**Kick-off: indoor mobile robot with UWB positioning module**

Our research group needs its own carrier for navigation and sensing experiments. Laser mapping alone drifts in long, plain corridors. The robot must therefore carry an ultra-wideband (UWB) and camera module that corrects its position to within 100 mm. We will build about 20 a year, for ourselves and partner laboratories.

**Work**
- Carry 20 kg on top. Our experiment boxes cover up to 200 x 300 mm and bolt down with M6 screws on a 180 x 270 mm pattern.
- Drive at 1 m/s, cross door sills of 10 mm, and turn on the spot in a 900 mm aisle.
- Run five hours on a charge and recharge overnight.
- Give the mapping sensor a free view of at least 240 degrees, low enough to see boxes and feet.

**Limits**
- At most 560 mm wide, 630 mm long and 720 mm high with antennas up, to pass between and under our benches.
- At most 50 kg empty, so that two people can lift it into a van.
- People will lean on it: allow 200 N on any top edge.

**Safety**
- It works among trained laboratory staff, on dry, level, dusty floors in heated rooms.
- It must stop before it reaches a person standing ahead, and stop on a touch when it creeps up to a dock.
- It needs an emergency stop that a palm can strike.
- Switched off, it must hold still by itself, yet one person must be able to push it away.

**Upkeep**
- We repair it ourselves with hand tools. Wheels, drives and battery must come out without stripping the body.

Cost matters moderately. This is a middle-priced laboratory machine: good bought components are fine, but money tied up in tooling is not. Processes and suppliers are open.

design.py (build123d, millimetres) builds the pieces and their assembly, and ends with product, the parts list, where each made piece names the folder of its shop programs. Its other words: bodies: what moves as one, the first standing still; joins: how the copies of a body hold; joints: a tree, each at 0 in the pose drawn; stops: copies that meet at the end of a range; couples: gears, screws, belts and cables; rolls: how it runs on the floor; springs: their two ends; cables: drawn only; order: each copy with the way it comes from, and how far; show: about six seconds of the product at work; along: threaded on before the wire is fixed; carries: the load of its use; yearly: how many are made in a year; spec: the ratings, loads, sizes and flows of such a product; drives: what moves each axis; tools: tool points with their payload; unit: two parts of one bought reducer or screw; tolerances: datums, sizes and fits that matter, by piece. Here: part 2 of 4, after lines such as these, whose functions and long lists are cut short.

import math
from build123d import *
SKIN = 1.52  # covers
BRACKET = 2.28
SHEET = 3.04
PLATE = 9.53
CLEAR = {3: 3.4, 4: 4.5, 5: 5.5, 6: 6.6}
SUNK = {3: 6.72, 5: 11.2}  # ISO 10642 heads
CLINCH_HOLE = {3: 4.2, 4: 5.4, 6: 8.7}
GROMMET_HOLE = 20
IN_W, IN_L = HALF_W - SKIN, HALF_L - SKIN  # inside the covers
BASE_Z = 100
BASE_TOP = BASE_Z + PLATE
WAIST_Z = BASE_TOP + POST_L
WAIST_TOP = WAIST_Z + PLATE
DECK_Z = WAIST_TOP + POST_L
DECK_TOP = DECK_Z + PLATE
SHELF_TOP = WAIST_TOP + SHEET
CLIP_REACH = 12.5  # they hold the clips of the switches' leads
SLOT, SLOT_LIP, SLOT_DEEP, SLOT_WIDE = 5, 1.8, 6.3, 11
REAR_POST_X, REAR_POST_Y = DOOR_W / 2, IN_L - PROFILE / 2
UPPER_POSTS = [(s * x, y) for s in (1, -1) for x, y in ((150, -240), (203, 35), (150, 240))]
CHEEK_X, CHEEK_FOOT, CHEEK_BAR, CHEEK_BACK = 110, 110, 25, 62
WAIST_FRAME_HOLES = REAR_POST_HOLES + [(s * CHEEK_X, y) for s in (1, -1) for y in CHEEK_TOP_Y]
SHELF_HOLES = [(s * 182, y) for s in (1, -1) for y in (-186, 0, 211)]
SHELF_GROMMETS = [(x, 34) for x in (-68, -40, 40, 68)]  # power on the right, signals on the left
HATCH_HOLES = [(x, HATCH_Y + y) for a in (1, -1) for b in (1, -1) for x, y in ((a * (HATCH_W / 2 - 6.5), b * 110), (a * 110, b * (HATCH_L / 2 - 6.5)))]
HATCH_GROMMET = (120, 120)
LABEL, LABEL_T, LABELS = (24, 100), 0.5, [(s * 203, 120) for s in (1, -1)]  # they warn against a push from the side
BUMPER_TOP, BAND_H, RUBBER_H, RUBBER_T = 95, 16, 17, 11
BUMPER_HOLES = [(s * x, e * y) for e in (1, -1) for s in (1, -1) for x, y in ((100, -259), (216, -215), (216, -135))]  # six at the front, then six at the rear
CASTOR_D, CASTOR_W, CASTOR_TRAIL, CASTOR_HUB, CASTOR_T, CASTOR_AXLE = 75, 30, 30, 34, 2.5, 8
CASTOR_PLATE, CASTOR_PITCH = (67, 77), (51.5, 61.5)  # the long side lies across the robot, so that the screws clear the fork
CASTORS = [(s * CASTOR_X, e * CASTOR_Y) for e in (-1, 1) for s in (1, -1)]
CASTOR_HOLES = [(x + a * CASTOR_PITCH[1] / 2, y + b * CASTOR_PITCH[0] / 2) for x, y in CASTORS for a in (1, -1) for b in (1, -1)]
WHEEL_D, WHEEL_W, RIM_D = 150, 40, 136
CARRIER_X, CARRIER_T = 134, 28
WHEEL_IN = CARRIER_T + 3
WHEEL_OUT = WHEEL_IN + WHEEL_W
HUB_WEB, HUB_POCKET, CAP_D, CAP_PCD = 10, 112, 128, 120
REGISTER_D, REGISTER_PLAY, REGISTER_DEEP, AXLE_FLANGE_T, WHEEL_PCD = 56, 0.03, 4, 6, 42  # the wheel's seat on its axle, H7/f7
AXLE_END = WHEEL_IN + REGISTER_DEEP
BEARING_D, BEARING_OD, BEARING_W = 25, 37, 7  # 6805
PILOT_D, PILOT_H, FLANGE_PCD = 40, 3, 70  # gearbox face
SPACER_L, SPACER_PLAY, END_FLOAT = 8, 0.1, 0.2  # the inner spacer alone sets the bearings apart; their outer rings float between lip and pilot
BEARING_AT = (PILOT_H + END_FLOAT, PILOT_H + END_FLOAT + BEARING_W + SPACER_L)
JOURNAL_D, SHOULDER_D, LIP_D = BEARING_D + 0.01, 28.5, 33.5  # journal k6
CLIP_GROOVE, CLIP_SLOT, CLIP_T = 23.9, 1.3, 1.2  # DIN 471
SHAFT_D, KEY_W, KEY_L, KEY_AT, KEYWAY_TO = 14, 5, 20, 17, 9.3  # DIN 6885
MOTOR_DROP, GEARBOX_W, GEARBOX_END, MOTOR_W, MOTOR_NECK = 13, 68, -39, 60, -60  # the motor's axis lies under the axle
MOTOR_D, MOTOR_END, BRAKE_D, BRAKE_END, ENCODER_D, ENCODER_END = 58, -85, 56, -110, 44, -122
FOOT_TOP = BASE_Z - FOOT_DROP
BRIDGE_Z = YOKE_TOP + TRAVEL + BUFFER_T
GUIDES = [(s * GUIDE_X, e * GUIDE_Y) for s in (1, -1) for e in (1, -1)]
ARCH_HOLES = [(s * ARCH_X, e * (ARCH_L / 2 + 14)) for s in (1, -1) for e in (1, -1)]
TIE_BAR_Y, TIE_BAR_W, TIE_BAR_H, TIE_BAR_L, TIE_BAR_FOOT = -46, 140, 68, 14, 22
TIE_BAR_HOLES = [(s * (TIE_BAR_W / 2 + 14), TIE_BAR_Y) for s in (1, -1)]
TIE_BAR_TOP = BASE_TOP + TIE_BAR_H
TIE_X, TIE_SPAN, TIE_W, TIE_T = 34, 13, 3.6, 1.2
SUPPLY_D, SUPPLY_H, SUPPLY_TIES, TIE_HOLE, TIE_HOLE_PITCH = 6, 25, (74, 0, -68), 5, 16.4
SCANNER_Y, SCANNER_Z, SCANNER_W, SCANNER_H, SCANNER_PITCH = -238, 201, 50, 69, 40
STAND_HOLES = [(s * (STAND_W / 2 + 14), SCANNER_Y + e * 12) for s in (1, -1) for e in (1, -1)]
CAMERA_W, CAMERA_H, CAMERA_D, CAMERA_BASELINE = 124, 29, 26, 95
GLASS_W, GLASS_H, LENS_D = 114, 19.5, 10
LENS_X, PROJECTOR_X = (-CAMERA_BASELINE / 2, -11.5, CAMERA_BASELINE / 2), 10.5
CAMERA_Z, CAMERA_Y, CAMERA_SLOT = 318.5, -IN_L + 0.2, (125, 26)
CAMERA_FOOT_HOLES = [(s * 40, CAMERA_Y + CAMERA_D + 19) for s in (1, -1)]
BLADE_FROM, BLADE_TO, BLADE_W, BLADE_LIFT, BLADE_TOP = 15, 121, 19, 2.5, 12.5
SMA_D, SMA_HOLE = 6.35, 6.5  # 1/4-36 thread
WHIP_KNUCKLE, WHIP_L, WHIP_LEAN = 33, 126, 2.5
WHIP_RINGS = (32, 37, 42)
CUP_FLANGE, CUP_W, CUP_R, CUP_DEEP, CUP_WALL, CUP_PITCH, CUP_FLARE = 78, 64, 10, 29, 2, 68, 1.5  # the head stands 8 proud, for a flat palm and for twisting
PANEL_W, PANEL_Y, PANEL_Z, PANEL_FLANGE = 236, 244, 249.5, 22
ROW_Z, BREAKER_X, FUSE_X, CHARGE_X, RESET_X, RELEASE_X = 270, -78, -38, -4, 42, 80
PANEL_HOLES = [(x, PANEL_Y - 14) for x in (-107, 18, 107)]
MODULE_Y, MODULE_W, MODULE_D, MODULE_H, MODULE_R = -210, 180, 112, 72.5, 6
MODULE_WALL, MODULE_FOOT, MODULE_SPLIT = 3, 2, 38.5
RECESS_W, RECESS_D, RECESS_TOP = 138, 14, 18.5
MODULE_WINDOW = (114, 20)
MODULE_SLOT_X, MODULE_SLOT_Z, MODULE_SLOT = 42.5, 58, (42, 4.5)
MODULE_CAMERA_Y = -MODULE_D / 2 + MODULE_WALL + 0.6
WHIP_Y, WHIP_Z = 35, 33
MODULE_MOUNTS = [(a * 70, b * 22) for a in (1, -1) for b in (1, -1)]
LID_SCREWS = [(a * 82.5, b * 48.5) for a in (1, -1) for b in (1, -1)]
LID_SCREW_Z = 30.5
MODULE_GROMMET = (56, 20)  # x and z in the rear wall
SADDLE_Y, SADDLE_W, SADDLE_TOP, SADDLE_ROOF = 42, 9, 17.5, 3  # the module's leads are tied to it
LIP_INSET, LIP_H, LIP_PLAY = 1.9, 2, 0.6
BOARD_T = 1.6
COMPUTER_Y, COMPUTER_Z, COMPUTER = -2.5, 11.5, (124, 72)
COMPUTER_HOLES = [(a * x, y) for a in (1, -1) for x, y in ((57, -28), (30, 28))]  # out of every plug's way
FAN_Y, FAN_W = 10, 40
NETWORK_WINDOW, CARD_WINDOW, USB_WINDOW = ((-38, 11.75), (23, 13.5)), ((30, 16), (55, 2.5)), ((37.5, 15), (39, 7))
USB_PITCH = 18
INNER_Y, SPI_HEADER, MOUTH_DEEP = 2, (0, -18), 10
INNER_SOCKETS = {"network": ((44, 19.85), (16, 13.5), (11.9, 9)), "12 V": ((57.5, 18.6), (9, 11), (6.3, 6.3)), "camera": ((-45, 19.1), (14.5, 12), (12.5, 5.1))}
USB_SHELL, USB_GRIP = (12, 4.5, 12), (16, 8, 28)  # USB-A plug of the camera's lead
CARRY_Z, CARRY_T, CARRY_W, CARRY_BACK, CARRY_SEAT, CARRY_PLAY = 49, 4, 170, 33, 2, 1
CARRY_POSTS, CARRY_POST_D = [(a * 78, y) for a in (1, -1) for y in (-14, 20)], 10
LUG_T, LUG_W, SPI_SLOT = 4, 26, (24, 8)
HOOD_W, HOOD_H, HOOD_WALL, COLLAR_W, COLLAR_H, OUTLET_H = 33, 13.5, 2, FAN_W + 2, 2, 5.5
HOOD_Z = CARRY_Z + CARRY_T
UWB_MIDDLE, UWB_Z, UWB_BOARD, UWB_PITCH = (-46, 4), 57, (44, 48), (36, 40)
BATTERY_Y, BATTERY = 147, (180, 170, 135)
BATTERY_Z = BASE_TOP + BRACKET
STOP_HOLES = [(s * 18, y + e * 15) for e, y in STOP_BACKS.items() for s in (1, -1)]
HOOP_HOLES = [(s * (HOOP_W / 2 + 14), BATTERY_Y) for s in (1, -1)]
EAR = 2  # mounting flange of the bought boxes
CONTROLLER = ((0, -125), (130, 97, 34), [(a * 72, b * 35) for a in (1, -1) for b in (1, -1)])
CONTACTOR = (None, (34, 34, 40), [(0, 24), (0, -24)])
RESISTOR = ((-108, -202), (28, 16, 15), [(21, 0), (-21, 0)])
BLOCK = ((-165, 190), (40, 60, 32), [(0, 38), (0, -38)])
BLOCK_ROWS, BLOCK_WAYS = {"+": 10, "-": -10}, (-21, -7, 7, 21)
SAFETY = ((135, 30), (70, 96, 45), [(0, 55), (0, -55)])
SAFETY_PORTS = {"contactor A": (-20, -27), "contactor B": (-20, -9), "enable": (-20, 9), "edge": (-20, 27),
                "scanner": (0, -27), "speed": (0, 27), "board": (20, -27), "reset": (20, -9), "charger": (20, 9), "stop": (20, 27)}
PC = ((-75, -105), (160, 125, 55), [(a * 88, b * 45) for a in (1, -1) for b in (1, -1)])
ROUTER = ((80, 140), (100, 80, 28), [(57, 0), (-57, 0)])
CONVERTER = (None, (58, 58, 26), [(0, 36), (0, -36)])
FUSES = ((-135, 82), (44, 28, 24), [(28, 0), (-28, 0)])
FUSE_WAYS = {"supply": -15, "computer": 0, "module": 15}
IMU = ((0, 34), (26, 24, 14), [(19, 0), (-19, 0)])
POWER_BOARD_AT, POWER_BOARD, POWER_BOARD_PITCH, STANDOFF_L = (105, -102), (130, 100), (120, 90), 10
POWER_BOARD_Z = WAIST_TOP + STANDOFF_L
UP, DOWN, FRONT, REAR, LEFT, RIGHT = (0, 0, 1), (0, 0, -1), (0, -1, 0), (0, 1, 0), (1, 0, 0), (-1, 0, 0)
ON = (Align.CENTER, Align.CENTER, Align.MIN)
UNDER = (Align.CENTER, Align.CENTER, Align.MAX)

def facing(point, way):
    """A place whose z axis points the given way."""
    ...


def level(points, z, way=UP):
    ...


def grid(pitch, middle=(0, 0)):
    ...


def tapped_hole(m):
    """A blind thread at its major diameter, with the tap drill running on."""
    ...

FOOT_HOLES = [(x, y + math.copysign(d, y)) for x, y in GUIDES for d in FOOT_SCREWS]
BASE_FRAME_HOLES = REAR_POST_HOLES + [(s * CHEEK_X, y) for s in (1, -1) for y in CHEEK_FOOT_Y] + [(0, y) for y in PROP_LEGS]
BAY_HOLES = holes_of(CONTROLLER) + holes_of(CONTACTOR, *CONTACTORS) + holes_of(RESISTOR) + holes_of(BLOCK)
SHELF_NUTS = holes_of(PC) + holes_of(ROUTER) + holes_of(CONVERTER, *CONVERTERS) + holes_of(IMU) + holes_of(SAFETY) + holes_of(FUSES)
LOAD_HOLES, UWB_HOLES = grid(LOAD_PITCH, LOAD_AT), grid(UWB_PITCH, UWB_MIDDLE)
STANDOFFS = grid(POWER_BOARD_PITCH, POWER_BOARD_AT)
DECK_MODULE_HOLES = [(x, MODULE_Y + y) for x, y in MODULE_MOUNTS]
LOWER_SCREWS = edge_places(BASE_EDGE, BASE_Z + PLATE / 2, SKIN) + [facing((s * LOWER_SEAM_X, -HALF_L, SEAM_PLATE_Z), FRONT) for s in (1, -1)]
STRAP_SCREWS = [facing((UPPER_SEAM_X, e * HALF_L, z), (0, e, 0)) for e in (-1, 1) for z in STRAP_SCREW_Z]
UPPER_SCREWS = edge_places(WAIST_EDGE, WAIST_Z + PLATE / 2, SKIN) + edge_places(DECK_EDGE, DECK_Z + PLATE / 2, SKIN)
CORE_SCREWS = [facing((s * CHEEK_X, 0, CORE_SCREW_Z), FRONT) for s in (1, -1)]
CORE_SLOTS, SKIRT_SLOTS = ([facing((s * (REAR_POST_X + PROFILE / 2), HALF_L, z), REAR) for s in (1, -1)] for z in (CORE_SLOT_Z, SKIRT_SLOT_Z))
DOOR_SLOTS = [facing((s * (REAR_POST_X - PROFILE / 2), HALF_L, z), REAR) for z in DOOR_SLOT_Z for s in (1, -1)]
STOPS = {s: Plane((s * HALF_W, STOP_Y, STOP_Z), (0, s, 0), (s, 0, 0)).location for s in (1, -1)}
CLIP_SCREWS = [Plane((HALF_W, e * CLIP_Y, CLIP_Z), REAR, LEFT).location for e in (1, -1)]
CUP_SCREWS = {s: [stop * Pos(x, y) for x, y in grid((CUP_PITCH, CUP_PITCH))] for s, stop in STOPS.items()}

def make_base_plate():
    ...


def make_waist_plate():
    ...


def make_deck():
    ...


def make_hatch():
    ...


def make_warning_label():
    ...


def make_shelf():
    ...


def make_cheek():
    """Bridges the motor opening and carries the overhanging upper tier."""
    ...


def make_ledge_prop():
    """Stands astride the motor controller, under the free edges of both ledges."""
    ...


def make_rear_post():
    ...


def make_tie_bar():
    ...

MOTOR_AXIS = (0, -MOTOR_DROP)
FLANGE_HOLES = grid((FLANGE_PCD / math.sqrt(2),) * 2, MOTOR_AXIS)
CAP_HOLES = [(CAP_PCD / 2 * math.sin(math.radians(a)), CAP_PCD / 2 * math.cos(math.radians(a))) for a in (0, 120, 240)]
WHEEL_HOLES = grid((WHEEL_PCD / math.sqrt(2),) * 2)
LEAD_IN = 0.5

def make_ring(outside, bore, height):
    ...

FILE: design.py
SPACER = (BEARING_OD - 0.2, LIP_D, SPACER_L - SPACER_PLAY)
INNER_SPACER = (SHOULDER_D, BEARING_D + 0.1, SPACER_L)


def make_bearing_spacer():
    return make_ring(*SPACER)


def make_inner_spacer():
    return make_ring(*INNER_SPACER)


def make_wheel_axle():
    """Stays in its bearings when the wheel is changed."""
    journal, seat, groove = JOURNAL_D / 2, BEARING_AT[1] + BEARING_W, BEARING_AT[0]
    rim, back = (REGISTER_D - REGISTER_PLAY) / 2, AXLE_END - AXLE_FLANGE_T
    with BuildPart() as axle:
        with BuildSketch(Plane.XZ):
            Polygon((SHAFT_D / 2, LEAD_IN), (SHAFT_D / 2 + LEAD_IN, 0), (journal - LEAD_IN, 0), (journal, LEAD_IN), (journal, groove - CLIP_SLOT),
                    (CLIP_GROOVE / 2, groove - CLIP_SLOT), (CLIP_GROOVE / 2, groove), (journal, groove), (journal, seat), (SHOULDER_D / 2, seat),
                    (SHOULDER_D / 2, back), (rim, back), (rim, AXLE_END - LEAD_IN), (rim - LEAD_IN, AXLE_END), (SHAFT_D / 2, AXLE_END), align=None)
        revolve(axis=Axis.Z)
        Box(KEYWAY_TO, KEY_W, AXLE_END, align=(Align.MIN, Align.CENTER, Align.MIN), mode=Mode.SUBTRACT)  # DIN 6885 keyway
        with Locations(*level(WHEEL_HOLES, AXLE_END)):
            Hole(6 / 2)
    return axle.part


def make_wheel_hub():
    """Centred on the axle's flange, and held by four screws under the cap."""
    with BuildPart() as hub:
        with BuildSketch(Plane.XZ):
            Polygon((0, AXLE_END), (REGISTER_D / 2, AXLE_END), (REGISTER_D / 2, WHEEL_IN + LEAD_IN), (REGISTER_D / 2 + LEAD_IN, WHEEL_IN), (RIM_D / 2, WHEEL_IN),
                    (RIM_D / 2, WHEEL_OUT - 1), (RIM_D / 2 - 1, WHEEL_OUT), (CAP_D / 2, WHEEL_OUT), (CAP_D / 2, WHEEL_OUT - SKIN),
                    (HUB_POCKET / 2, WHEEL_OUT - SKIN), (HUB_POCKET / 2, WHEEL_IN + HUB_WEB), (0, WHEEL_IN + HUB_WEB), align=None)
        revolve(axis=Axis.Z)
        with Locations(*level(WHEEL_HOLES, WHEEL_IN + HUB_WEB)):
            Hole(CLEAR[6] / 2)
        with Locations(*level(CAP_HOLES, WHEEL_OUT - SKIN)):
            tapped_hole(3)
    return hub.part


TYRE_EDGE, BOND = 3, 0.05


def make_tyre():
    with BuildPart() as tyre:
        Cylinder(WHEEL_D / 2, WHEEL_W, align=ON)
        fillet(tyre.edges().filter_by(GeomType.CIRCLE), TYRE_EDGE)
        Hole(RIM_D / 2 + BOND)
    return tyre.part


def make_hub_cap():
    with BuildPart() as cap:
        with BuildSketch():
            Circle(CAP_D / 2 - 0.4)
            with Locations(*CAP_HOLES):
                Circle(CLEAR[3] / 2, mode=Mode.SUBTRACT)
        extrude(amount=SKIN)
    return cap.part


# ======================================================================== positioning module
def module_outline(inset):
    return RectangleRounded(MODULE_W - 2 * inset, MODULE_D - 2 * inset, MODULE_R - inset)


def make_module_base():
    front, wall, floor = -MODULE_D / 2, MODULE_WALL, MODULE_FOOT + MODULE_WALL
    with BuildPart() as base:
        with BuildSketch(Plane.XY.offset(MODULE_FOOT)):
            module_outline(0)
        extrude(amount=MODULE_SPLIT - MODULE_FOOT)
        with BuildSketch(Plane.XY.offset(MODULE_SPLIT)):  # lip that centres the lid
            module_outline(LIP_INSET)
        extrude(amount=LIP_H)
        with BuildSketch(Plane.XY.offset(floor)):
            module_outline(wall)
        extrude(amount=MODULE_H, mode=Mode.SUBTRACT)
        with Locations((0, front + 1, MODULE_FOOT)):  # walls of the port recess
            Box(RECESS_W + 2 * wall, RECESS_D + wall - 1, RECESS_TOP + wall - MODULE_FOOT, align=(Align.CENTER, Align.MIN, Align.MIN))
        with BuildSketch(Plane.XZ.offset(-front)):
            RectangleRounded(RECESS_W, 2 * RECESS_TOP, 3)
        extrude(amount=-RECESS_D, mode=Mode.SUBTRACT)
        with BuildSketch(Plane.XZ.offset(-front - RECESS_D)):  # network socket, card slot and USB ports
            with Locations(NETWORK_WINDOW[0]):
                Rectangle(*NETWORK_WINDOW[1])
            with Locations(CARD_WINDOW[0]):
                SlotOverall(*CARD_WINDOW[1])
            with Locations(USB_WINDOW[0]):
                RectangleRounded(*USB_WINDOW[1], 2)
        extrude(amount=-wall, mode=Mode.SUBTRACT)
        with BuildSketch():  # feet, with the inserts that hold it to the deck
            with Locations(*MODULE_MOUNTS):
                Circle(7)
        extrude(amount=12)
        with BuildSketch(Plane.XY.offset(floor)):
            with Locations(*COMPUTER_HOLES):
                Circle(4.5)
        extrude(amount=COMPUTER_Z - floor)
        with BuildSketch(Plane.XY.offset(floor)):
            with Locations(*LID_SCREWS):
                Circle(5.5)
        extrude(amount=MODULE_SPLIT - floor)
        with BuildSketch(Plane.XY.offset(floor)):  # posts of the tray, each with a web to the wall
            with Locations(*CARRY_POSTS):
                Circle(CARRY_POST_D / 2)
        extrude(amount=CARRY_Z + CARRY_SEAT - floor)
        with Locations(*[((x + math.copysign(MODULE_W / 2 - wall, x)) / 2, y, floor) for x, y in CARRY_POSTS]):
            Box(MODULE_W / 2 - wall - CARRY_POSTS[0][0], wall, MODULE_SPLIT - floor, align=ON)
        with Locations((MODULE_GROMMET[0], SADDLE_Y, floor)):
            Box(SADDLE_W, SADDLE_W, SADDLE_TOP - floor, align=ON)
        with Locations((MODULE_GROMMET[0], SADDLE_Y, SADDLE_TOP - SADDLE_ROOF)):  # way of the tie
            Box(SADDLE_W, TIE_W + 1.2, 3, align=UNDER, mode=Mode.SUBTRACT)
        with BuildSketch(Plane.XY.offset(floor)):  # air inlets under the computer
            with Locations((0, 8)):
                with GridLocations(10, 0, 5, 1):
                    SlotOverall(64, 5, rotation=90)
        extrude(amount=-wall, mode=Mode.SUBTRACT)
        with Locations(*level(MODULE_MOUNTS, 0, DOWN)):
            Hole(5 / 2, 9.5)
        with Locations(*level(COMPUTER_HOLES, COMPUTER_Z), *level(CARRY_POSTS, CARRY_Z + CARRY_SEAT)):
            Cylinder(4 / 2, 6, align=UNDER, mode=Mode.SUBTRACT)
        with Locations(*level(LID_SCREWS, 0, DOWN)):
            CounterBoreHole(3.9 / 2, 6.8 / 2, LID_SCREW_Z)
        with BuildSketch(Plane.XZ.offset(-front)):
            with Locations((0, MODULE_SPLIT)):
                SlotOverall(*MODULE_WINDOW)
        extrude(amount=-wall, mode=Mode.SUBTRACT)
        with Locations(*[facing((s * MODULE_W / 2, WHIP_Y, WHIP_Z), (s, 0, 0)) for s in (1, -1)]):
            Hole(SMA_HOLE / 2, wall)
        with Locations(facing((MODULE_GROMMET[0], -front, MODULE_GROMMET[1]), REAR)):
            Hole(GROMMET_HOLE / 2, wall)
    return base.part


def make_module_tray():
    """The camera hangs on its lugs and the radio stands on its bosses; it keeps the leads out of the fan and the fan's warm air from the camera."""
    front, top, lug_low = MODULE_CAMERA_Y + CAMERA_D, CARRY_Z + CARRY_T, MODULE_SPLIT - 7
    hood_end = MODULE_D / 2 - MODULE_WALL - CARRY_PLAY
    hood_long = hood_end - (FAN_Y - COLLAR_W / 2)
    with BuildPart() as tray:
        with BuildSketch(Plane.XY.offset(CARRY_Z)):
            with Locations((0, front)):
                RectangleRounded(CARRY_W, CARRY_BACK - front, 3, align=(Align.CENTER, Align.MIN))
            with Locations(SPI_HEADER):  # the SPI lead comes up here with its plug
                RectangleRounded(*SPI_SLOT, 2, mode=Mode.SUBTRACT)
            with Locations((0, FAN_Y)):  # fan guard
                with GridLocations(7, 0, 5, 1):
                    SlotOverall(FAN_W - 4, 5, rotation=90, mode=Mode.SUBTRACT)
            with Locations((0, hood_end)):  # floor of the hood
                Rectangle(HOOD_W + 2 * HOOD_WALL, hood_end - CARRY_BACK, align=(Align.CENTER, Align.MAX))
        extrude(amount=CARRY_T)
        with Locations((0, hood_end, HOOD_Z)):  # hood, open at the rear
            Box(HOOD_W + 2 * HOOD_WALL, hood_long, HOOD_H + HOOD_WALL, align=(Align.CENTER, Align.MAX, Align.MIN))
            Box(HOOD_W, hood_long - HOOD_WALL, HOOD_H, align=(Align.CENTER, Align.MAX, Align.MIN), mode=Mode.SUBTRACT)
        with BuildSketch(Plane.XY.offset(CARRY_Z)):  # collar over the fan's frame
            with Locations((0, FAN_Y)):
                Rectangle(COLLAR_W, COLLAR_W)
                Rectangle(FAN_W - 2, FAN_W - 2, mode=Mode.SUBTRACT)
        extrude(amount=-COLLAR_H)
        with Locations((0, front, CARRY_Z)):  # front rib, and lugs for the camera
            Box(CAMERA_BASELINE, LUG_T, 5, align=(Align.CENTER, Align.MIN, Align.MAX))
            with GridLocations(CAMERA_BASELINE, 0, 2, 1):
                Box(LUG_W, LUG_T, CARRY_Z - lug_low, align=(Align.CENTER, Align.MIN, Align.MAX))
        with BuildSketch(*[Plane.YZ.offset((s * CAMERA_BASELINE + e * (LUG_W - MODULE_WALL)) / 2) for s in (1, -1) for e in (1, -1)]):
            Polygon((front + LUG_T, lug_low), (front + 20, CARRY_Z), (front + LUG_T, CARRY_Z), align=None)
        extrude(amount=MODULE_WALL / 2, both=True)
        with BuildSketch(Plane.XY.offset(top)):
            with Locations(*UWB_HOLES):
                Circle(4)
        extrude(amount=UWB_Z - top)
        with Locations(*level(UWB_HOLES, UWB_Z)):
            Hole(4 / 2, 6)
        with Locations(*level(CARRY_POSTS, CARRY_Z, DOWN)):  # the posts' ends locate it
            CounterBoreHole(4 / 2, (CARRY_POST_D + CARRY_PLAY) / 2, CARRY_SEAT)
        with Locations(*[facing((s * CAMERA_BASELINE / 2, front, MODULE_SPLIT), FRONT) for s in (1, -1)]):
            Hole(CLEAR[4] / 2, LUG_T)
    return tray.part


def make_module_lid():
    front, wall, roof = -MODULE_D / 2, MODULE_WALL, MODULE_H - MODULE_WALL
    with BuildPart() as lid:
        with BuildSketch(Plane.XY.offset(MODULE_SPLIT)):
            module_outline(0)
        extrude(amount=MODULE_H - MODULE_SPLIT)
        fillet(lid.edges().group_by(Axis.Z)[-1], 1.5)
        with BuildSketch(Plane.XY.offset(MODULE_SPLIT)):
            module_outline(wall)
        extrude(amount=roof - MODULE_SPLIT, mode=Mode.SUBTRACT)
        with BuildSketch(Plane.XY.offset(MODULE_SPLIT)):
            with Locations(*LID_SCREWS):
                Circle(5.5)
        extrude(amount=roof - MODULE_SPLIT)
        with BuildSketch(Plane.XY.offset(MODULE_SPLIT)):  # rebate for the lip
            module_outline(LIP_INSET - LIP_PLAY)
            RectangleRounded(MODULE_W - 2 * (wall + LIP_PLAY), MODULE_D - 2 * (wall + LIP_PLAY), MODULE_R - wall, mode=Mode.SUBTRACT)
        extrude(amount=LIP_H + LIP_PLAY, mode=Mode.SUBTRACT)
        with Locations(*level(LID_SCREWS, MODULE_SPLIT, DOWN)):
            Hole(4 / 2, 6)
        with BuildSketch(Plane.XZ.offset(-front)):
            with Locations((0, MODULE_SPLIT)):
                SlotOverall(*MODULE_WINDOW)
        extrude(amount=-wall, mode=Mode.SUBTRACT)
        with BuildSketch(Plane.XZ.offset(-front), Plane.XZ.offset(front + wall)):  # air slots, front and rear
            with Locations((MODULE_SLOT_X, MODULE_SLOT_Z), (-MODULE_SLOT_X, MODULE_SLOT_Z)):
                SlotOverall(*MODULE_SLOT)
        extrude(amount=-wall, mode=Mode.SUBTRACT)
        with BuildSketch(Plane.XZ.offset(front + wall)):  # outlets of the fan's hood
            with Locations((0, HOOD_Z + HOOD_H / 2)):
                with GridLocations(0, HOOD_H - OUTLET_H, 1, 2):
                    SlotOverall(HOOD_W, OUTLET_H)
        extrude(amount=-wall, mode=Mode.SUBTRACT)
    return lid.part


def make_board(size, pitch):
    with BuildPart() as board:
        with BuildSketch():
            Rectangle(*size)
            with GridLocations(*pitch, 2, 2):
                Circle(3.2 / 2, mode=Mode.SUBTRACT)
        extrude(amount=BOARD_T)
    return board.part


def make_power_board():
    return make_board(POWER_BOARD, POWER_BOARD_PITCH)


def make_uwb_board():
    return make_board(UWB_BOARD, UWB_PITCH)


# ======================================================================== standard parts
def make_screw(kind, m, length):
    """ISO 7380 button head, ISO 4762 cap head or ISO 10642 countersunk, each with its hexagon socket."""
    with BuildPart() as screw:
        Cylinder(m / 2, length, align=UNDER)
        chamfer(screw.edges().sort_by(Axis.Z)[0], 0.1 * m)
        if kind == "button":
            rim, top, key = {3: 5.7, 4: 7.6, 5: 9.5, 6: 10.5}[m] / 2, 0.55 * m, {3: 2, 4: 2.5, 5: 3, 6: 4}[m]
            with BuildSketch(Plane.XZ):
                with BuildLine():
                    Polyline((0.4 * m, top), (0, top), (0, 0), (rim, 0), (rim, 0.15 * top))
                    RadiusArc((rim, 0.15 * top), (0.4 * m, top), -1.1 * m)
                make_face()
            revolve(axis=Axis.Z)
        elif kind == "cap":
            top, key = m, {3: 2.5, 5: 4}[m]
            Cylinder({3: 5.5, 5: 8.5}[m] / 2, top, align=ON)
        else:
            top, key = 0, {3: 2, 5: 3}[m]
            Cone(m / 2, SUNK[m] / 2, (SUNK[m] - m) / 2, align=UNDER)
        with BuildSketch(Plane.XY.offset(top)):
            RegularPolygon(key / 2, 6, major_radius=False)
        extrude(amount=-0.35 * m, mode=Mode.SUBTRACT)
    return screw.part


def make_clinch_nut(m):
    body, height = {3: (6.3, 1.5), 4: (7.9, 2), 6: (11, 4)}[m]
    with BuildPart() as nut:
        Cylinder(body / 2, height, align=ON)
        Cylinder(CLINCH_HOLE[m] / 2, 0.9, align=UNDER)
        Hole(m / 2)
    return nut.part


def make_insert(m, length):
    with BuildPart() as insert:
        Cylinder((m + 1) / 2, length, align=UNDER)
        Hole(m / 2)
    return insert.part


def make_hex_nut(flats, bore, height):
    with BuildPart() as nut:
        with BuildSketch():
            RegularPolygon(flats / 2, 6, major_radius=False)
            Circle(bore / 2, mode=Mode.SUBTRACT)
        extrude(amount=height)
    return nut.part


def make_slot_nut():
    half = [(2.4, 0.8), (2.4, 0), (4, 0), (4, -2.4), (2.7, -3.7)]
    with BuildPart() as nut:
        with BuildSketch(Plane.YZ.offset(-4)):
            Polygon(*[(-y, z) for y, z in half], *half[::-1], align=None)
        extrude(amount=11.5)
        with Locations((5.9, 0, -3.5)):  # sprung ball
            Sphere(1)
        Hole(4 / 2)
    return nut.part


def make_grommet():
    """Nylon snap bushing: a head on the panel, and four fingers that catch behind it."""
    bore, body, barb, grip, length = 8.6, GROMMET_HOLE / 2 - 0.05, 0.6, 3.3, 9
    with BuildPart() as grommet:
        with BuildSketch(Plane.XZ):
            Polygon((bore, 1.6), (bore, -length), (body - 0.3, -length), (body + barb, -grip - 0.6), (body + barb, -grip), (body, -grip), (body, 0),
                    (body + 1.6, 0), (body + 1.6, 1.6), align=None)
        revolve(axis=Axis.Z)
        fillet(grommet.edges().group_by(Axis.Z)[-1], 0.8)
        with PolarLocations(body, 4):
            Box(6, 3, length, align=UNDER, mode=Mode.SUBTRACT)
    return grommet.part


def make_cable_tie(span, height):
    """As drawn tight: its inside stands on z = 0, round leads that run along y."""
    with BuildPart() as tie:
        with BuildSketch(Plane.XZ):
            with Locations((0, height / 2)):
                RectangleRounded(span + 2 * TIE_T, height + 2 * TIE_T, 0.3 + TIE_T)
                RectangleRounded(span, height, 0.3, mode=Mode.SUBTRACT)
        extrude(amount=TIE_W / 2, both=True)
        with Locations((0, 0, height)):  # ratchet head
            Box(6.4, 6.2, 4.6, align=ON)
    return tie.part


def make_gland():
    with BuildPart() as gland:
        with BuildSketch():
            RegularPolygon(6.5, 6, major_radius=False)
        extrude(amount=9)
        Cylinder(5, 14, align=ON)
        fillet(gland.edges().sort_by(Axis.Z)[-1], 2)
        Cylinder(5, 8, align=UNDER)
        Hole(5.2 / 2)
    return gland.part


def make_lead_clip():
    """Stands on z = 0 with its threaded insert; the lead runs along x."""
    with BuildPart() as clip:
        Box(12, 10, CLIP_REACH + 5, align=ON)
        fillet(clip.edges().filter_by(Axis.X).group_by(Axis.Z)[-1], 4)
        Cylinder(3 / 2, 8, align=ON, mode=Mode.SUBTRACT)
        with Locations(facing((0, 0, CLIP_REACH), LEFT)):
            Hole(6.2 / 2)
        with Locations((0, 0, CLIP_REACH)):  # the lead snaps in here
            Box(12, 4, 5, align=ON, mode=Mode.SUBTRACT)
    return clip.part


def make_circlip():
    inner = CLIP_GROOVE / 2
    with BuildPart() as clip:
        with BuildSketch():
            with Locations((0, 0.6)):
                Circle(inner + 2.4)
            with Locations((-4.1, -7), (4.1, -7)):
                Rectangle(4, inner, align=(Align.CENTER, Align.MAX))
            Circle(inner + 4.4, mode=Mode.INTERSECT)
            Circle(inner, mode=Mode.SUBTRACT)
            Rectangle(4.2, 2 * inner, align=(Align.CENTER, Align.MAX), mode=Mode.SUBTRACT)
            with Locations((-4.1, -13.7), (4.1, -13.7)):
                Circle(1, mode=Mode.SUBTRACT)
        extrude(amount=CLIP_T)
    return clip.part


def make_key():
    with BuildPart() as key:
        with BuildSketch():
            SlotOverall(KEY_L, KEY_W)
        extrude(amount=KEY_W)
    return key.part


# ======================================================================== bought units
KEY_PLANE = Plane((SHAFT_D / 2 - 3, 0, KEY_AT), UP, LEFT)


def make_gearbox():
    with BuildPart() as case:
        with BuildSketch():
            with Locations(MOTOR_AXIS):
                RectangleRounded(GEARBOX_W, GEARBOX_W, 4)
            with Locations(*FLANGE_HOLES):
                Circle(CLEAR[5] / 2, mode=Mode.SUBTRACT)
        extrude(amount=GEARBOX_END)
        Cylinder(PILOT_D / 2 - 0.01, PILOT_H, align=ON)
        with Locations((0, 0, -1)):  # seal recess
            Cylinder(17.5, 10, align=ON, mode=Mode.SUBTRACT)
        Hole(8.55)
        with Locations((0, 0, GEARBOX_END)):  # room of the gear stages
            Cylinder(18.5, 26, align=ON, mode=Mode.SUBTRACT)
    return case.part


def make_gearbox_output():
    with BuildPart() as output:
        Cylinder(SHAFT_D / 2 - 0.01, 30, align=ON)
        chamfer(output.edges().sort_by(Axis.Z)[-1], LEAD_IN)
        with Locations((0, 0, -0.5)):
            Cylinder(SHAFT_D / 2 - 0.01, 0.5, align=ON)
            Cylinder(8.5, 14, align=UNDER)
        with Locations((0, 0, GEARBOX_END + 13.1)):  # output gear
            Cylinder(18, 12.8, align=ON)
        with BuildSketch(KEY_PLANE):
            SlotOverall(KEY_L, KEY_W)
        extrude(amount=KEY_W, mode=Mode.SUBTRACT)
    return output.part


def make_motor_stator():
    """Drawn about its own axis, as are the rotor, the brake and the encoder."""
    with BuildPart() as stator:
        with Locations((0, 0, MOTOR_END)):
            Cylinder(MOTOR_D / 2, MOTOR_NECK - MOTOR_END, align=ON)
        chamfer(stator.edges().sort_by(Axis.Z)[0], 1)
        with BuildSketch(Plane.XY.offset(GEARBOX_END)):
            RectangleRounded(MOTOR_W, MOTOR_W, 4)
            with Locations(*[(x, y + MOTOR_DROP) for x, y in FLANGE_HOLES]):
                Circle(CLEAR[5] / 2, mode=Mode.SUBTRACT)
        extrude(amount=MOTOR_NECK - GEARBOX_END)
        with Locations(facing((0, MOTOR_D / 2, MOTOR_END + 10), REAR)):  # lead outlet
            Cylinder(6, 8)
        with Locations((0, 0, MOTOR_END + 6)):
            Cylinder(17.5, 34, align=ON, mode=Mode.SUBTRACT)
        Hole(4.05)
    return stator.part


def make_motor_rotor():
    with BuildPart() as rotor:
        with Locations((0, 0, ENCODER_END + 3)):
            Cylinder(4, GEARBOX_END + 13 - ENCODER_END - 3, align=ON)
        with Locations((0, 0, MOTOR_END + 6.1)):
            Cylinder(17, 33.8, align=ON)
    return rotor.part


def make_tail(d, start, end, bore_from):
    """Brake or encoder on the motor's tail, with its lead outlet on top."""
    with BuildPart() as tail:
        with Locations((0, 0, start)):
            Cylinder(d / 2, end - start, align=ON)
        chamfer(tail.edges().sort_by(Axis.Z)[0], 1)
        with Locations(facing((0, d / 2, (start + end) / 2), REAR)):
            Cylinder(4, 6)
        with Locations((0, 0, bore_from)):
            Cylinder(4.05, end - bore_from, align=ON, mode=Mode.SUBTRACT)
    return tail.part


AXLE_Z = CASTOR_D / 2 - BASE_Z
CROWN_Z = -CASTOR_T - 9
CASTOR_WHEEL = Plane((-CASTOR_TRAIL, 0, AXLE_Z), LEFT, REAR).location


def make_castor_plate():
    with BuildPart() as plate:
        with BuildSketch():
            RectangleRounded(*CASTOR_PLATE, 6)
            with GridLocations(*CASTOR_PITCH, 2, 2):
                Circle(CLEAR[6] / 2, mode=Mode.SUBTRACT)
        extrude(amount=-CASTOR_T)
        with Locations((0, 0, -CASTOR_T)):  # upper ball race and king pin
            Cone(23, 18, 4.4, align=UNDER)
            Cylinder(5, 9 + CASTOR_T + 0.1, align=UNDER)
        with Locations((0, 0, CROWN_Z - CASTOR_T - 0.1)):
            Cone(5, 7.5, 2.4, align=UNDER)
    return plate.part


def make_castor_fork():
    with BuildPart() as fork:
        with BuildSketch(Plane.YZ):  # a crown and two legs
            with Locations((0, CROWN_Z - BASE_Z)):
                RectangleRounded(CASTOR_HUB + 2 * CASTOR_T, 2 * BASE_Z, 6)
                RectangleRounded(CASTOR_HUB, 2 * BASE_Z - 2 * CASTOR_T, 3.5, mode=Mode.SUBTRACT)
        extrude(amount=CASTOR_D, both=True)
        with BuildSketch(Plane.XZ):
            Polygon((25, CROWN_Z), (-25, CROWN_Z), (-CASTOR_TRAIL - 10, AXLE_Z + 2), (-CASTOR_TRAIL + 7, AXLE_Z - 7), (25, CROWN_Z - 9), align=None)
            with Locations((-CASTOR_TRAIL, AXLE_Z)):
                Circle(10.5)
        extrude(amount=CASTOR_D, both=True, mode=Mode.INTERSECT)
        with Locations((0, 0, CROWN_Z)):  # lower ball race
            Cone(25, 23, 4.5, align=ON)
            Cylinder(5.1, 20, mode=Mode.SUBTRACT)
        with Locations(CASTOR_WHEEL):
            Cylinder(CASTOR_AXLE / 2, CASTOR_HUB + 2 * CASTOR_T + 11)
        for side in (-1, 1):  # bolt head and nut
            with BuildSketch(Plane((-CASTOR_TRAIL, side * (CASTOR_HUB / 2 + CASTOR_T), AXLE_Z), LEFT, (0, side, 0))):
                RegularPolygon(6.5, 6, major_radius=False)
            extrude(amount=5)
    return fork.part


def make_castor_wheel():
    with BuildPart() as wheel:
        Cylinder(CASTOR_D / 2 - 8, CASTOR_W - 1)
        with Locations((0, 0, CASTOR_W / 2), (0, 0, -CASTOR_W / 2)):
            Cylinder(CASTOR_D / 2 - 12, 18, mode=Mode.SUBTRACT)
        with Locations((0, 0, CASTOR_W / 2 - 0.5), (0, 0, 0.5 - CASTOR_W / 2)):  # ring in each side of the rim
            Torus(CASTOR_D / 2 - 10, 0.7, mode=Mode.SUBTRACT)
        Cylinder(CASTOR_D / 2 - 6, 10)  # rib that keys the tyre
        Cylinder(11, CASTOR_HUB - 0.4)
        Hole(CASTOR_AXLE / 2 + 0.05)
    return wheel.part


def make_castor_tyre():
    with BuildPart() as tyre:
        Cylinder(CASTOR_D / 2, CASTOR_W)
        fillet(tyre.edges().filter_by(GeomType.CIRCLE), 4)
        Hole(CASTOR_D / 2 - 8)
        Cylinder(CASTOR_D / 2 - 6, 10, mode=Mode.SUBTRACT)
    return tyre.part


def make_scanner():
    with BuildPart() as scanner:
        with BuildSketch():
            RectangleRounded(SCANNER_W, SCANNER_W, 5)
        extrude(amount=34)
        with Locations((0, 0, 34)):  # optical head
            Cone(24.8, 22, SCANNER_H - 34, align=ON)
        chamfer(scanner.edges().sort_by(Axis.Z)[-1], 1.2)
        with Locations((0, 0, 38)):
            Cylinder(19, 26, align=ON, mode=Mode.SUBTRACT)
            Cylinder(2.05, 38, align=UNDER, mode=Mode.SUBTRACT)
        with Locations(*grid((SCANNER_PITCH, SCANNER_PITCH))):
            Cylinder(3 / 2, 6, align=ON, mode=Mode.SUBTRACT)
    return scanner.part


def make_scanner_lamp():
    with BuildPart() as lamp:
        Cylinder(2, 5, align=ON)
        fillet(lamp.edges().sort_by(Axis.Z)[-1], 1.5)
    return lamp.part


def make_scanner_mirror():
    with BuildPart() as rotor:
        with Locations((0, 0, 38.1)):
            Cylinder(10, 24, align=ON)
            Cylinder(2, 30, align=UNDER)
        with Locations(facing((0, 0, 51), (0, -1, 1))):
            Box(30, 30, 20, align=ON, mode=Mode.SUBTRACT)
        with Locations((0, 8.5, 63.9)):
            Box(6, 2, 8, align=UNDER)
        with Locations((0, 0, 63.9)):  # code disc
            Cylinder(12, 1, align=UNDER)
    return rotor.part


def make_camera():
    """Its face lies on z = 0."""
    with BuildPart() as camera:
        with BuildSketch():
            SlotOverall(CAMERA_W, CAMERA_H)
        extrude(amount=-CAMERA_D)
        chamfer(camera.edges().group_by(Axis.Z)[-1], 3)
        fillet(camera.edges().group_by(Axis.Z)[0], 3)
        with BuildSketch():
            SlotOverall(GLASS_W, GLASS_H)
        extrude(amount=-1.5, mode=Mode.SUBTRACT)
        with Locations((CAMERA_BASELINE / 2, 0, -CAMERA_D), (-CAMERA_BASELINE / 2, 0, -CAMERA_D)):
            Cylinder(4 / 2, 5, align=ON, mode=Mode.SUBTRACT)
    return camera.part


def make_camera_glass():
    with BuildPart() as glass:
        with BuildSketch():
            SlotOverall(GLASS_W, GLASS_H)
            with Locations(*[(x, 0) for x in LENS_X]):
                Circle(LENS_D / 2, mode=Mode.SUBTRACT)
            with Locations((PROJECTOR_X, 0)):
                SlotOverall(17, 12, mode=Mode.SUBTRACT)
        extrude(amount=-1.5)
    return glass.part


def make_camera_lenses():
    with BuildPart() as lenses:
        with BuildSketch(Plane.XY.offset(-1.5)):
            with Locations(*[(x, 0) for x in LENS_X]):
                Circle(LENS_D / 2)
            with Locations((PROJECTOR_X, 0)):
                SlotOverall(17, 12)
        extrude(amount=0.7)
        with Locations(*[(x, 0, -0.8) for x in (*LENS_X, PROJECTOR_X)]):
            Cone(3, 1.8, 0.6, align=ON)
    return lenses.part


def make_blade_foot():
    with BuildPart() as foot:
        Cylinder(6, BLADE_LIFT - 0.1, align=ON)
        Cylinder(3, 8, align=ON)
        Cylinder(SMA_D / 2, 9, align=UNDER)
    return foot.part


def make_blade():
    with BuildPart() as blade:
        with BuildSketch(Plane.YZ.offset(BLADE_FROM)):
            with Locations((0, (BLADE_LIFT + BLADE_TOP) / 2)):
                Ellipse(BLADE_W / 2, (BLADE_TOP - BLADE_LIFT) / 2)
        extrude(amount=BLADE_TO - BLADE_FROM)
        with BuildSketch(Plane.XY.offset(BLADE_LIFT)):
            Circle(7)
        extrude(amount=BLADE_TOP - BLADE_LIFT - 2)
        with Locations((0, 0, BLADE_LIFT + 2)):
            Box(BLADE_FROM, 9, 6, align=(Align.MIN, Align.CENTER, Align.MIN))
        Cylinder(3.03, 8.1, align=ON, mode=Mode.SUBTRACT)
    return blade.part


def make_bulkhead():
    with BuildPart() as jack:
        with BuildSketch(Plane.XY.offset(-MODULE_WALL)):
            RegularPolygon(4, 6, major_radius=False)
        extrude(amount=-2)
        with Locations((0, 0, -MODULE_WALL)):
            Cylinder(SMA_D / 2, MODULE_WALL + 8, align=ON)
            Cylinder(2, 8, align=UNDER)
    return jack.part


def make_whip_coupling():
    with BuildPart() as coupling:
        with Locations((0, 0, 2.5)):
            Cylinder(6, 12.5, align=ON)
            with PolarLocations(6.2, 16):  # grip
                Cylinder(0.6, 9, align=ON, mode=Mode.SUBTRACT)
            Cylinder(SMA_D / 2, 5.5, align=ON, mode=Mode.SUBTRACT)
        with Locations((0, 0, 15)):
            Cylinder(3, 6, align=ON)
    return coupling.part


def make_whip_swivel():
    with BuildPart() as swivel:
        with Locations((0, 0, 15.05)):
            Cylinder(5.8, 9, align=ON)
            Cylinder(3.03, 6.1, align=ON, mode=Mode.SUBTRACT)
        with BuildSketch(Plane.XZ):  # tongue of the knuckle
            with Locations((0, WHIP_KNUCKLE - 5)):
                SlotCenterToCenter(10, 8, rotation=90)
        extrude(amount=2, both=True)
        with Locations(facing((0, 0, WHIP_KNUCKLE), REAR)):
            Cylinder(1.5, 9.4)
    return swivel.part


def make_whip():
    """Stands along z from its knuckle."""
    with BuildPart() as whip:
        with BuildSketch(Plane.XY.offset(27)):
            Ellipse(8.5, 5.5)
        with BuildSketch(Plane.XY.offset(WHIP_L - 8)):
            Ellipse(8, 4.5)
        loft()
        for z, x, y in ((8, 8, 4.5), (4.5, 7.2, 4), (1.5, 4.7, 2.7), (0, 1.5, 0.8)):  # round tip
            with BuildSketch(Plane.XY.offset(WHIP_L - z)):
                Ellipse(x, y)
        loft()
        with BuildSketch(*[Plane.XY.offset(z) for z in WHIP_RINGS]):  # grip rings
            Circle(10)
            Ellipse(7.9, 4.9, mode=Mode.SUBTRACT)
        extrude(amount=1, mode=Mode.SUBTRACT)
        with Locations((0, 0, -7)):
            Cylinder(5, 34, align=ON)
            Box(12, 4.06, 12, align=ON, mode=Mode.SUBTRACT)
        with Locations(facing((0, 0, 0), REAR)):
            Hole(1.53)
    return whip.part

def make_button_body():
    with BuildPart() as body:
        Cylinder(14, 3.5, align=ON)
        chamfer(body.edges().sort_by(Axis.Z)[-1], 0.8)
        Cylinder(11, 16, align=UNDER)
        Cylinder(10, 30, align=UNDER)
        with Locations((0, 0, -30)):  # solder tabs
            with GridLocations(8, 8, 2, 2):
                Box(0.5, 2.8, 5, align=UNDER)
        with Locations((0, 0, -2.6)):
            Cylinder(9.8, 9, align=ON, mode=Mode.SUBTRACT)
    return body.part


def make_button():
    with BuildPart() as button:
        with Locations((0, 0, 0.4)):
            Cylinder(9.7, 4, align=ON)
        fillet(button.edges().sort_by(Axis.Z)[-1], 0.6)
    return button.part


def make_stop_body():
    with BuildPart() as body:
        Cylinder(14.75, 11, align=ON)
        fillet(body.edges().sort_by(Axis.Z)[-1], 1.2)
        Cylinder(11, 13, align=UNDER)
        Box(2.8, 12.6, 2, align=(Align.CENTER, Align.MIN, Align.MAX))  # key
        with Locations((0, 0, 5.2)):
            Cylinder(9.15, 6, align=ON, mode=Mode.SUBTRACT)
    return body.part


def make_stop_head():
    with BuildPart() as head:
        with Locations((0, 0, 20)):
            Cylinder(20, 19, align=ON)
        fillet(head.edges().sort_by(Axis.Z)[-1], 1.5)
        with Locations((0, 0, 20)):
            with PolarLocations(21.2, 18):  # flutes for twisting it
                Cylinder(2, 19, align=ON, mode=Mode.SUBTRACT)
        with Locations((0, 0, 10.2)):
            Cylinder(9, 10, align=ON)
    return head.part


def make_stop_contacts():
    with BuildPart() as contacts:
        with Locations((0, 0, -13)):
            Box(29.5, 29.5, 6, align=UNDER)
        with Locations((0, 0, -19)):
            with GridLocations(10, 0, 3, 1):  # one block for the brake release, and two for the safety controller
                Box(9.7, 38, 28, align=UNDER)
        with Locations((0, 0, -47)):  # terminal screws
            with GridLocations(10, 28, 3, 2):
                Cylinder(3.2, 4, mode=Mode.SUBTRACT)
    return contacts.part


def make_breaker():
    with BuildPart() as breaker:
        with Locations((0, 0, -SKIN)):
            Box(36, 19, 32, align=UNDER)
            Cylinder(6, 11, align=ON)
            Cone(2, 3, 24, align=ON)  # toggle
        with Locations((0, 0, -SKIN - 32)):  # line and load studs
            with GridLocations(20, 0, 2, 1):
                Cylinder(2.5, 7, align=UNDER)
    return breaker.part


def make_fuse_holder():
    with BuildPart() as holder:
        Cylinder(7.5, 2, align=ON)
        Cylinder(5.5, 6, align=ON)  # cap
        with Locations((0, 0, 6)):
            Box(8, 1, 1.5, align=UNDER, mode=Mode.SUBTRACT)
        Cylinder(6, 10, align=UNDER)
        Cylinder(5, 28, align=UNDER)
        with Locations((0, 0, -21), (-5, 0, -18)):  # tabs
            Box(0.5, 2.8, 14, align=UNDER)
    return holder.part


def make_charge_socket():
    with BuildPart() as socket:
        with Locations((0, 0, -SKIN)):
            Cylinder(12, 2.5, align=UNDER)
            Cylinder(10, 8.5, align=UNDER)
            Cylinder(10, 13, align=ON)
        with PolarLocations(5.5, 4):  # two power and two pilot contacts, sunk in the insert
            Cylinder(1.4, 13, align=ON, mode=Mode.SUBTRACT)
        with Locations((0, 0, -15)):
            with PolarLocations(5.5, 4):
                Cylinder(1.25, 6, align=ON)
    return socket.part


PLUG_AT, POLES = (-55, BATTERY[1] / 2 + 8, 75), (-8, 8)  # mouth of the battery's socket


def make_battery():
    with BuildPart() as battery:
        Box(*BATTERY, align=ON)
        fillet(battery.edges().filter_by(Axis.Z), 6)
        with Locations(PLUG_AT):  # two-pole socket
            Box(36, 16, 42, align=UNDER)
            Box(30, 10, 14, align=UNDER, mode=Mode.SUBTRACT)
        with Locations(*[Vector(PLUG_AT) + Vector(x, 0, -14) for x in POLES]):  # contact pins
            Cylinder(2.5, 8, align=ON)
        with BuildSketch(Plane.YZ):  # handle
            with Locations((BATTERY[1] / 2, 85)):
                RectangleRounded(60, 96, 12)
                RectangleRounded(48, 84, 6, mode=Mode.SUBTRACT)
        extrude(amount=7, both=True)
    return battery.part


def make_battery_plug():
    with BuildPart() as plug:
        Box(36, 15, 30, align=ON)
        Box(30, 10.03, 13, align=UNDER)
        with Locations(*[(x, 0, 30) for x in POLES]):  # the leads run down to their crimped contacts
            Cylinder(5, 4, align=ON)
            Hole(6.2 / 2)
    return plug.part


def make_box(box, fins=0, ports=()):
    """A bought case on its mounting flange; ports are its keyed sockets, each a middle and a size."""
    _, (length, width, height), holes = box
    with BuildPart() as case:
        Box(length, width, height, align=ON)
        fillet(case.edges().filter_by(Axis.Z), 3)
        with BuildSketch():
            RectangleRounded(max(length, 2 * max(x for x, _ in holes) + 12), max(width, 2 * max(y for _, y in holes) + 12), 3)
            with Locations(*holes):
                Circle(CLEAR[4] / 2, mode=Mode.SUBTRACT)
        extrude(amount=EAR)
        if fins:
            with Locations((0, 0, height)):
                with GridLocations((length - 12) / fins, 0, fins, 1):
                    Box((length - 12) / fins - 2.5, width, height / 5, align=UNDER, mode=Mode.SUBTRACT)
        for middle, size in ports:
            with Locations(middle):
                Box(*size)
    return case.part


def make_module_computer():
    front, (usb_x, usb_z) = COMPUTER_Y - COMPUTER[1] / 2, USB_WINDOW[0]
    service = [(NETWORK_WINDOW[0], (16, 13), (11.9, 9)),  # RJ45, sunk in the board
               ((11, CARD_WINDOW[0][1] - 0.5), (14, 4.8), (11.4, 2)),  # micro SD
               *[((usb_x + e * USB_PITCH / 2, usb_z), (9, 3.8), (8.3, 2.5)) for e in (1, -1)]]  # USB-C
    with BuildPart() as computer:
        with Locations((0, COMPUTER_Y)):
            Box(*COMPUTER, BOARD_T, align=ON)
        with Locations(*COMPUTER_HOLES):
            Hole(3.2 / 2)
        for y, way, sockets in ((front, FRONT, service), (INNER_Y, REAR, INNER_SOCKETS.values())):
            for (x, z), body, mouth in sockets:
                with Locations(Plane((x, y, z - COMPUTER_Z), LEFT, way)):
                    Box(*body, 18, align=UNDER)
                    Box(*mouth, MOUTH_DEEP, align=UNDER, mode=Mode.SUBTRACT)
        (x, z), _, (_, high) = INNER_SOCKETS["camera"]
        with Locations((x, INNER_Y - MOUTH_DEEP / 2, z - COMPUTER_Z)):  # the socket's springs, which grip the plug's shell
            Box(8, 6, high)
            Box(8, 6, USB_SHELL[1] - 0.03, mode=Mode.SUBTRACT)
        with Locations((*SPI_HEADER, BOARD_T)):
            Box(18, 4.5, 6, align=ON)
        with Locations((0, FAN_Y, BOARD_T)):  # processor module under its sink
            Box(48, 44, 26, align=ON)
        with Locations((0, FAN_Y, BOARD_T + 26)):
            with GridLocations(6, 0, 7, 1):
                Box(3.5, 44, 14, align=UNDER, mode=Mode.SUBTRACT)
            Box(FAN_W, FAN_W, 7, align=ON)  # fan frame
            Cylinder(FAN_W / 2 - 1, 7, align=ON, mode=Mode.SUBTRACT)
            Cylinder(10, 7, align=ON)
    return computer.part


def make_usb_plug():
    """The tip of its shell lies on z = 0."""
    with BuildPart() as plug:
        Box(*USB_SHELL, align=ON)
        with BuildSketch(Plane.XY.offset(USB_SHELL[2])):
            RectangleRounded(*USB_GRIP[:2], 2)
        extrude(amount=USB_GRIP[2])
    return plug.part


def make_controller():
    return make_box(CONTROLLER, 12, [((x, 40, 33), (16, 12, 14)) for x in (-52, -13, 13, 52)] + [((58, y, 33), (12, 16, 14)) for y in (0, 21)]
                    + [((x, -40, 33), (24, 12, 14)) for x in (-45, 0, 45)])


def make_contactor():
    return make_box(CONTACTOR, 0, [((x, y, 41), (8, 8, 6)) for x, y in ((-9, 9), (9, 9), (0, -9))])


def make_resistor():
    return make_box(RESISTOR, 0, [((x, 0, 15), (4, 4, 6)) for x in (-8, 8)])


def make_distribution_block():
    return make_box(BLOCK, 0, [((x, y, 33), (12, 11, 6)) for x in BLOCK_ROWS.values() for y in BLOCK_WAYS])


def make_safety_controller():
    return make_box(SAFETY, 0, [((x, y, 46), (14, 14, 8)) for x, y in SAFETY_PORTS.values()])


def make_computer():
    return make_box(PC, 16, [((x, 62.5, 27), (15, 8, 13)) for x in (-60, -20, 20, 55)] + [((x, -62.5, 27), (15, 8, 13)) for x in (30, 62)])


def make_router():
    return make_box(ROUTER, 0, [((x, -40, 15), (14, 8, 12)) for x in (-36, -18, 0, 18, 36)] + [((-30, 0, 28), (10, 10, 8))])


def make_converter():
    return make_box(CONVERTER, 7, [((x, 0, 25), (10, 30, 10)) for x in (-20, 20)])


def make_fuse_block():
    return make_box(FUSES, 0, [((x, 0, 25), (10, 12, 6)) for x in FUSE_WAYS.values()])


def make_imu():
    return make_box(IMU, 0, [((0, -12, 8), (9, 4, 5))])


# ======================================================================== places
def upright(point, x_dir, z_dir):
    return Plane(point, x_dir, z_dir).location


SIDES = {"left": 1, "right": -1}
AXLES = [Rot(0, 0, a) * upright((CARRIER_X, 0, WHEEL_D / 2), REAR, LEFT) for a in (0, 180)]
MOTORS = [axle * Pos(*MOTOR_AXIS) for axle in AXLES]
CASTOR_PLACES = [Location((x, y, BASE_Z), (0, 0, -90)) for x, y in CASTORS]
MODULE = Pos(0, MODULE_Y, DECK_TOP)
CAMERAS = [upright((0, CAMERA_Y, CAMERA_Z), LEFT, FRONT), MODULE * upright((0, MODULE_CAMERA_Y, MODULE_SPLIT), LEFT, FRONT)]
WHIP_FEET = [MODULE * upright((s * MODULE_W / 2, WHIP_Y, WHIP_Z), UP, (s, 0, 0)) for s in (1, -1)]
WHIPS = [foot * Location((0, 0, WHIP_KNUCKLE), (0, 90 - WHIP_LEAN, 0)) for foot in WHIP_FEET]
BREAKER_AT, FUSE_AT, CHARGE_AT, RESET_AT, RELEASE_AT = (upright((x, PANEL_Y, ROW_Z), LEFT, REAR) for x in (BREAKER_X, FUSE_X, CHARGE_X, RESET_X, RELEASE_X))
STOP_SEATS = [stop * Pos(0, 0, -CUP_DEEP) for stop in STOPS.values()]
UWB_AT = MODULE * Location((*UWB_MIDDLE, UWB_Z), (0, 0, 180))
USB_PLUG_AT = MODULE * upright((INNER_SOCKETS["camera"][0][0], INNER_Y - MOUTH_DEEP, INNER_SOCKETS["camera"][0][1]), LEFT, REAR)
SUPPLY_X, SUPPLY_Z = -CHEEK_X - PLATE / 2 - SUPPLY_D / 2, BASE_TOP + SUPPLY_H
BATTERY_AT = Pos(0, BATTERY_Y, BATTERY_Z)
SCANNER_AT = Pos(0, SCANNER_Y, SCANNER_Z)
BAND_Z = BUMPER_TOP - SHEET - BAND_H


def moved(places, by):
    """The same places, shifted along their own z."""
    return [p * Pos(0, 0, by) for p in places]


def behind(places, by):
    """Nuts on the far side of a panel."""
    return [p * Location((0, 0, -by), (180, 0, 0)) for p in places]


# Screws that turn, shake or clamp thin metal are bought with a locking patch
CASTOR_SCREW, MOUNT_SCREW, COVER_SCREW, PANEL_SCREW, GUIDE_SCREW, GEARBOX_SCREW, WHEEL_SCREW, CAP_SCREW, BOX_SCREW = (
    f"{kind} screw, thread lock" for kind in ("Castor", "Mount", "Cover", "Panel", "Guide", "Gearbox", "Wheel", "Cap", "Box"))

# Fasteners: for each kind, its places by what they hold
FASTENERS = {
    "Frame screw": {"base": level(BASE_FRAME_HOLES, BASE_Z, DOWN), "waist": level(WAIST_FRAME_HOLES, WAIST_TOP),
                    "posts": level(UPPER_POSTS, WAIST_Z, DOWN), "deck": level(UPPER_POSTS, DECK_TOP)},
    GUIDE_SCREW: {**{f"post {k}": level([post], FOOT_TOP - PLATE, DOWN) for k, post in enumerate(GUIDES, 1)},
                  **{f"{side} bridge": level([p for p in GUIDES if p[0] * s > 0], BRIDGE_Z + PLATE) for side, s in SIDES.items()},
                  **{f"{side} feet": level([p for p in FOOT_HOLES if p[0] * s > 0], BASE_Z - PLATE, DOWN) for side, s in SIDES.items()}},
    CASTOR_SCREW: {"all": level(CASTOR_HOLES, BASE_Z - CASTOR_T, DOWN)},
    "Bumper screw": {"all": level(BUMPER_HOLES, BUMPER_TOP - SHEET, DOWN)},
    GEARBOX_SCREW: {side: [axle * p for p in level(FLANGE_HOLES, MOTOR_NECK, DOWN)] for side, axle in zip(SIDES, AXLES)},
    WHEEL_SCREW: {side: [axle * p for p in level(WHEEL_HOLES, WHEEL_IN + HUB_WEB)] for side, axle in zip(SIDES, AXLES)},
    CAP_SCREW: {side: [axle * p for p in level(CAP_HOLES, WHEEL_OUT)] for side, axle in zip(SIDES, AXLES)},
    MOUNT_SCREW: {"bay": level(BAY_HOLES, BASE_TOP + EAR), "arches": level(ARCH_HOLES, BASE_TOP + BRACKET), "switches": level(PANEL_HOLES, WAIST_Z - SKIN, DOWN),
                    "scanner": level(STAND_HOLES, BASE_TOP + BRACKET), "strap": level(HOOP_HOLES, BASE_TOP + BRACKET),
                    "rear stop": level(STOP_HOLES[:2], BATTERY_Z + BRACKET), "front stop": level(STOP_HOLES[2:], BATTERY_Z + BRACKET),
                    "tie bar": level(TIE_BAR_HOLES, BASE_TOP + BRACKET), "shelf": level(SHELF_HOLES, SHELF_TOP), "camera": level(CAMERA_FOOT_HOLES, WAIST_TOP + BRACKET)},
    BOX_SCREW: {"all": level(SHELF_NUTS, SHELF_TOP + EAR)},
    COVER_SCREW: {"core": CORE_SCREWS, "lower": LOWER_SCREWS, "upper": UPPER_SCREWS + STRAP_SCREWS, "cup": moved(CUP_SCREWS[1], CUP_WALL),
                  "right cup": moved(CUP_SCREWS[-1], CUP_WALL), "clips": CLIP_SCREWS},
    PANEL_SCREW: {"core": CORE_SLOTS, "lower": SKIRT_SLOTS, "door": DOOR_SLOTS,
                    "camera": [CAMERAS[0] * p for p in level(grid((CAMERA_BASELINE, 0))[::2], -CAMERA_D - BRACKET, DOWN)]},
    "Hatch screw": {"all": level(HATCH_HOLES, DECK_TOP)},
    "Board screw": {"scanner": [SCANNER_AT * p for p in level(grid((SCANNER_PITCH, SCANNER_PITCH)), -BRACKET, DOWN)],
                    "power": level(STANDOFFS, POWER_BOARD_Z + BOARD_T),
                    "computer": [MODULE * p for p in level(COMPUTER_HOLES, COMPUTER_Z + BOARD_T)],
                    "uwb": [MODULE * p for p in level(UWB_HOLES, UWB_Z + BOARD_T)], "tray": [MODULE * p for p in level(CARRY_POSTS, CARRY_Z + CARRY_T)]},
    "Camera screw": {"all": [CAMERAS[1] * p for p in level(grid((CAMERA_BASELINE, 0))[::2], -CAMERA_D - LUG_T, DOWN)]},
    "Lid screw": {"all": [MODULE * p for p in level(LID_SCREWS, LID_SCREW_Z, DOWN)]},
    "Module screw": {"all": level(DECK_MODULE_HOLES, DECK_Z, DOWN)},
    "Clinch nut M3": {"seam": behind(LOWER_SCREWS[-2:], SKIN + BRACKET), "front strap": behind(STRAP_SCREWS[:2], SKIN + BRACKET),
                      "rear strap": behind(STRAP_SCREWS[2:], SKIN + BRACKET), "cup": behind(CUP_SCREWS[1], SKIN), "right cup": behind(CUP_SCREWS[-1], SKIN)},
    "Clinch nut M4": {"all": level(SHELF_NUTS, WAIST_TOP, DOWN)},
    "Clinch nut M6": {"all": level(LOAD_HOLES, DECK_TOP - SHEET, DOWN)},
    "Insert M3": {"base": [MODULE * p for p in level(COMPUTER_HOLES, COMPUTER_Z) + level(CARRY_POSTS, CARRY_Z + CARRY_SEAT)],
                  "lid": [MODULE * p for p in level(LID_SCREWS, MODULE_SPLIT, DOWN)], "tray": [MODULE * p for p in level(UWB_HOLES, UWB_Z)]},
    "Insert M4": {"all": level(DECK_MODULE_HOLES, DECK_TOP, DOWN)},
    "Grommet": {"shelf": level(SHELF_GROMMETS, SHELF_TOP), "hatch": level([HATCH_GROMMET], DECK_TOP),
                "module": [MODULE * facing((MODULE_GROMMET[0], MODULE_D / 2, MODULE_GROMMET[1]), REAR)]},
}
SLOT_NUTS = [upright((p.position.X, IN_L - SLOT_LIP, p.position.Z), UP, REAR) for p in DOOR_SLOTS[:2] + SKIRT_SLOTS + CORE_SLOTS + DOOR_SLOTS[2:]]


def spread(kind, piece):
    return [place * piece for places in FASTENERS[kind].values() for place in places]


def on(places, piece):
    return [place * piece for place in places]


if __name__ == "__main__":
    assembly = Compound(children=[
        Pos(0, 0, BASE_Z) * make_base_plate(),  # Base plate-1
        Pos(0, 0, WAIST_Z) * make_waist_plate(),  # Waist plate-1
        Pos(0, 0, DECK_Z) * make_deck(),  # Deck-1
        *on(level(LABELS, DECK_TOP), make_warning_label()),  # Warning label
        Pos(0, 0, DECK_TOP - SHEET) * make_hatch(),  # Hatch-1
        Pos(0, 0, WAIST_TOP) * make_shelf(),  # Shelf-1
        *on([upright((s * CHEEK_X - PLATE / 2, 0, BASE_TOP), REAR, LEFT) for s in (1, -1)], make_cheek()),  # Frame cheek
        upright((-PLATE / 2, 0, BASE_TOP), REAR, LEFT) * make_ledge_prop(),  # Ledge prop-1
        Pos(0, TIE_BAR_Y, BASE_TOP) * make_tie_bar(),  # Tie bar-1
        *on([Pos(s * TIE_X, TIE_BAR_Y, TIE_BAR_TOP - BRACKET) for s in (1, -1)], make_cable_tie(TIE_SPAN, BRACKET + 7.4)),  # Motor lead tie
        MODULE * Pos(MODULE_GROMMET[0], SADDLE_Y, SADDLE_TOP - SADDLE_ROOF) * make_cable_tie(SADDLE_W + 1, SADDLE_ROOF + 4.9),  # Module lead tie-1
        *on([upright((SUPPLY_X - SUPPLY_D / 2, y, SUPPLY_Z), UP, LEFT) for y in SUPPLY_TIES], make_cable_tie(TIE_SPAN, SUPPLY_D + PLATE)),  # Supply lead tie
        *on([Pos(s * REAR_POST_X, REAR_POST_Y, BASE_TOP) for s in (1, -1)], make_rear_post()),  # Rear post
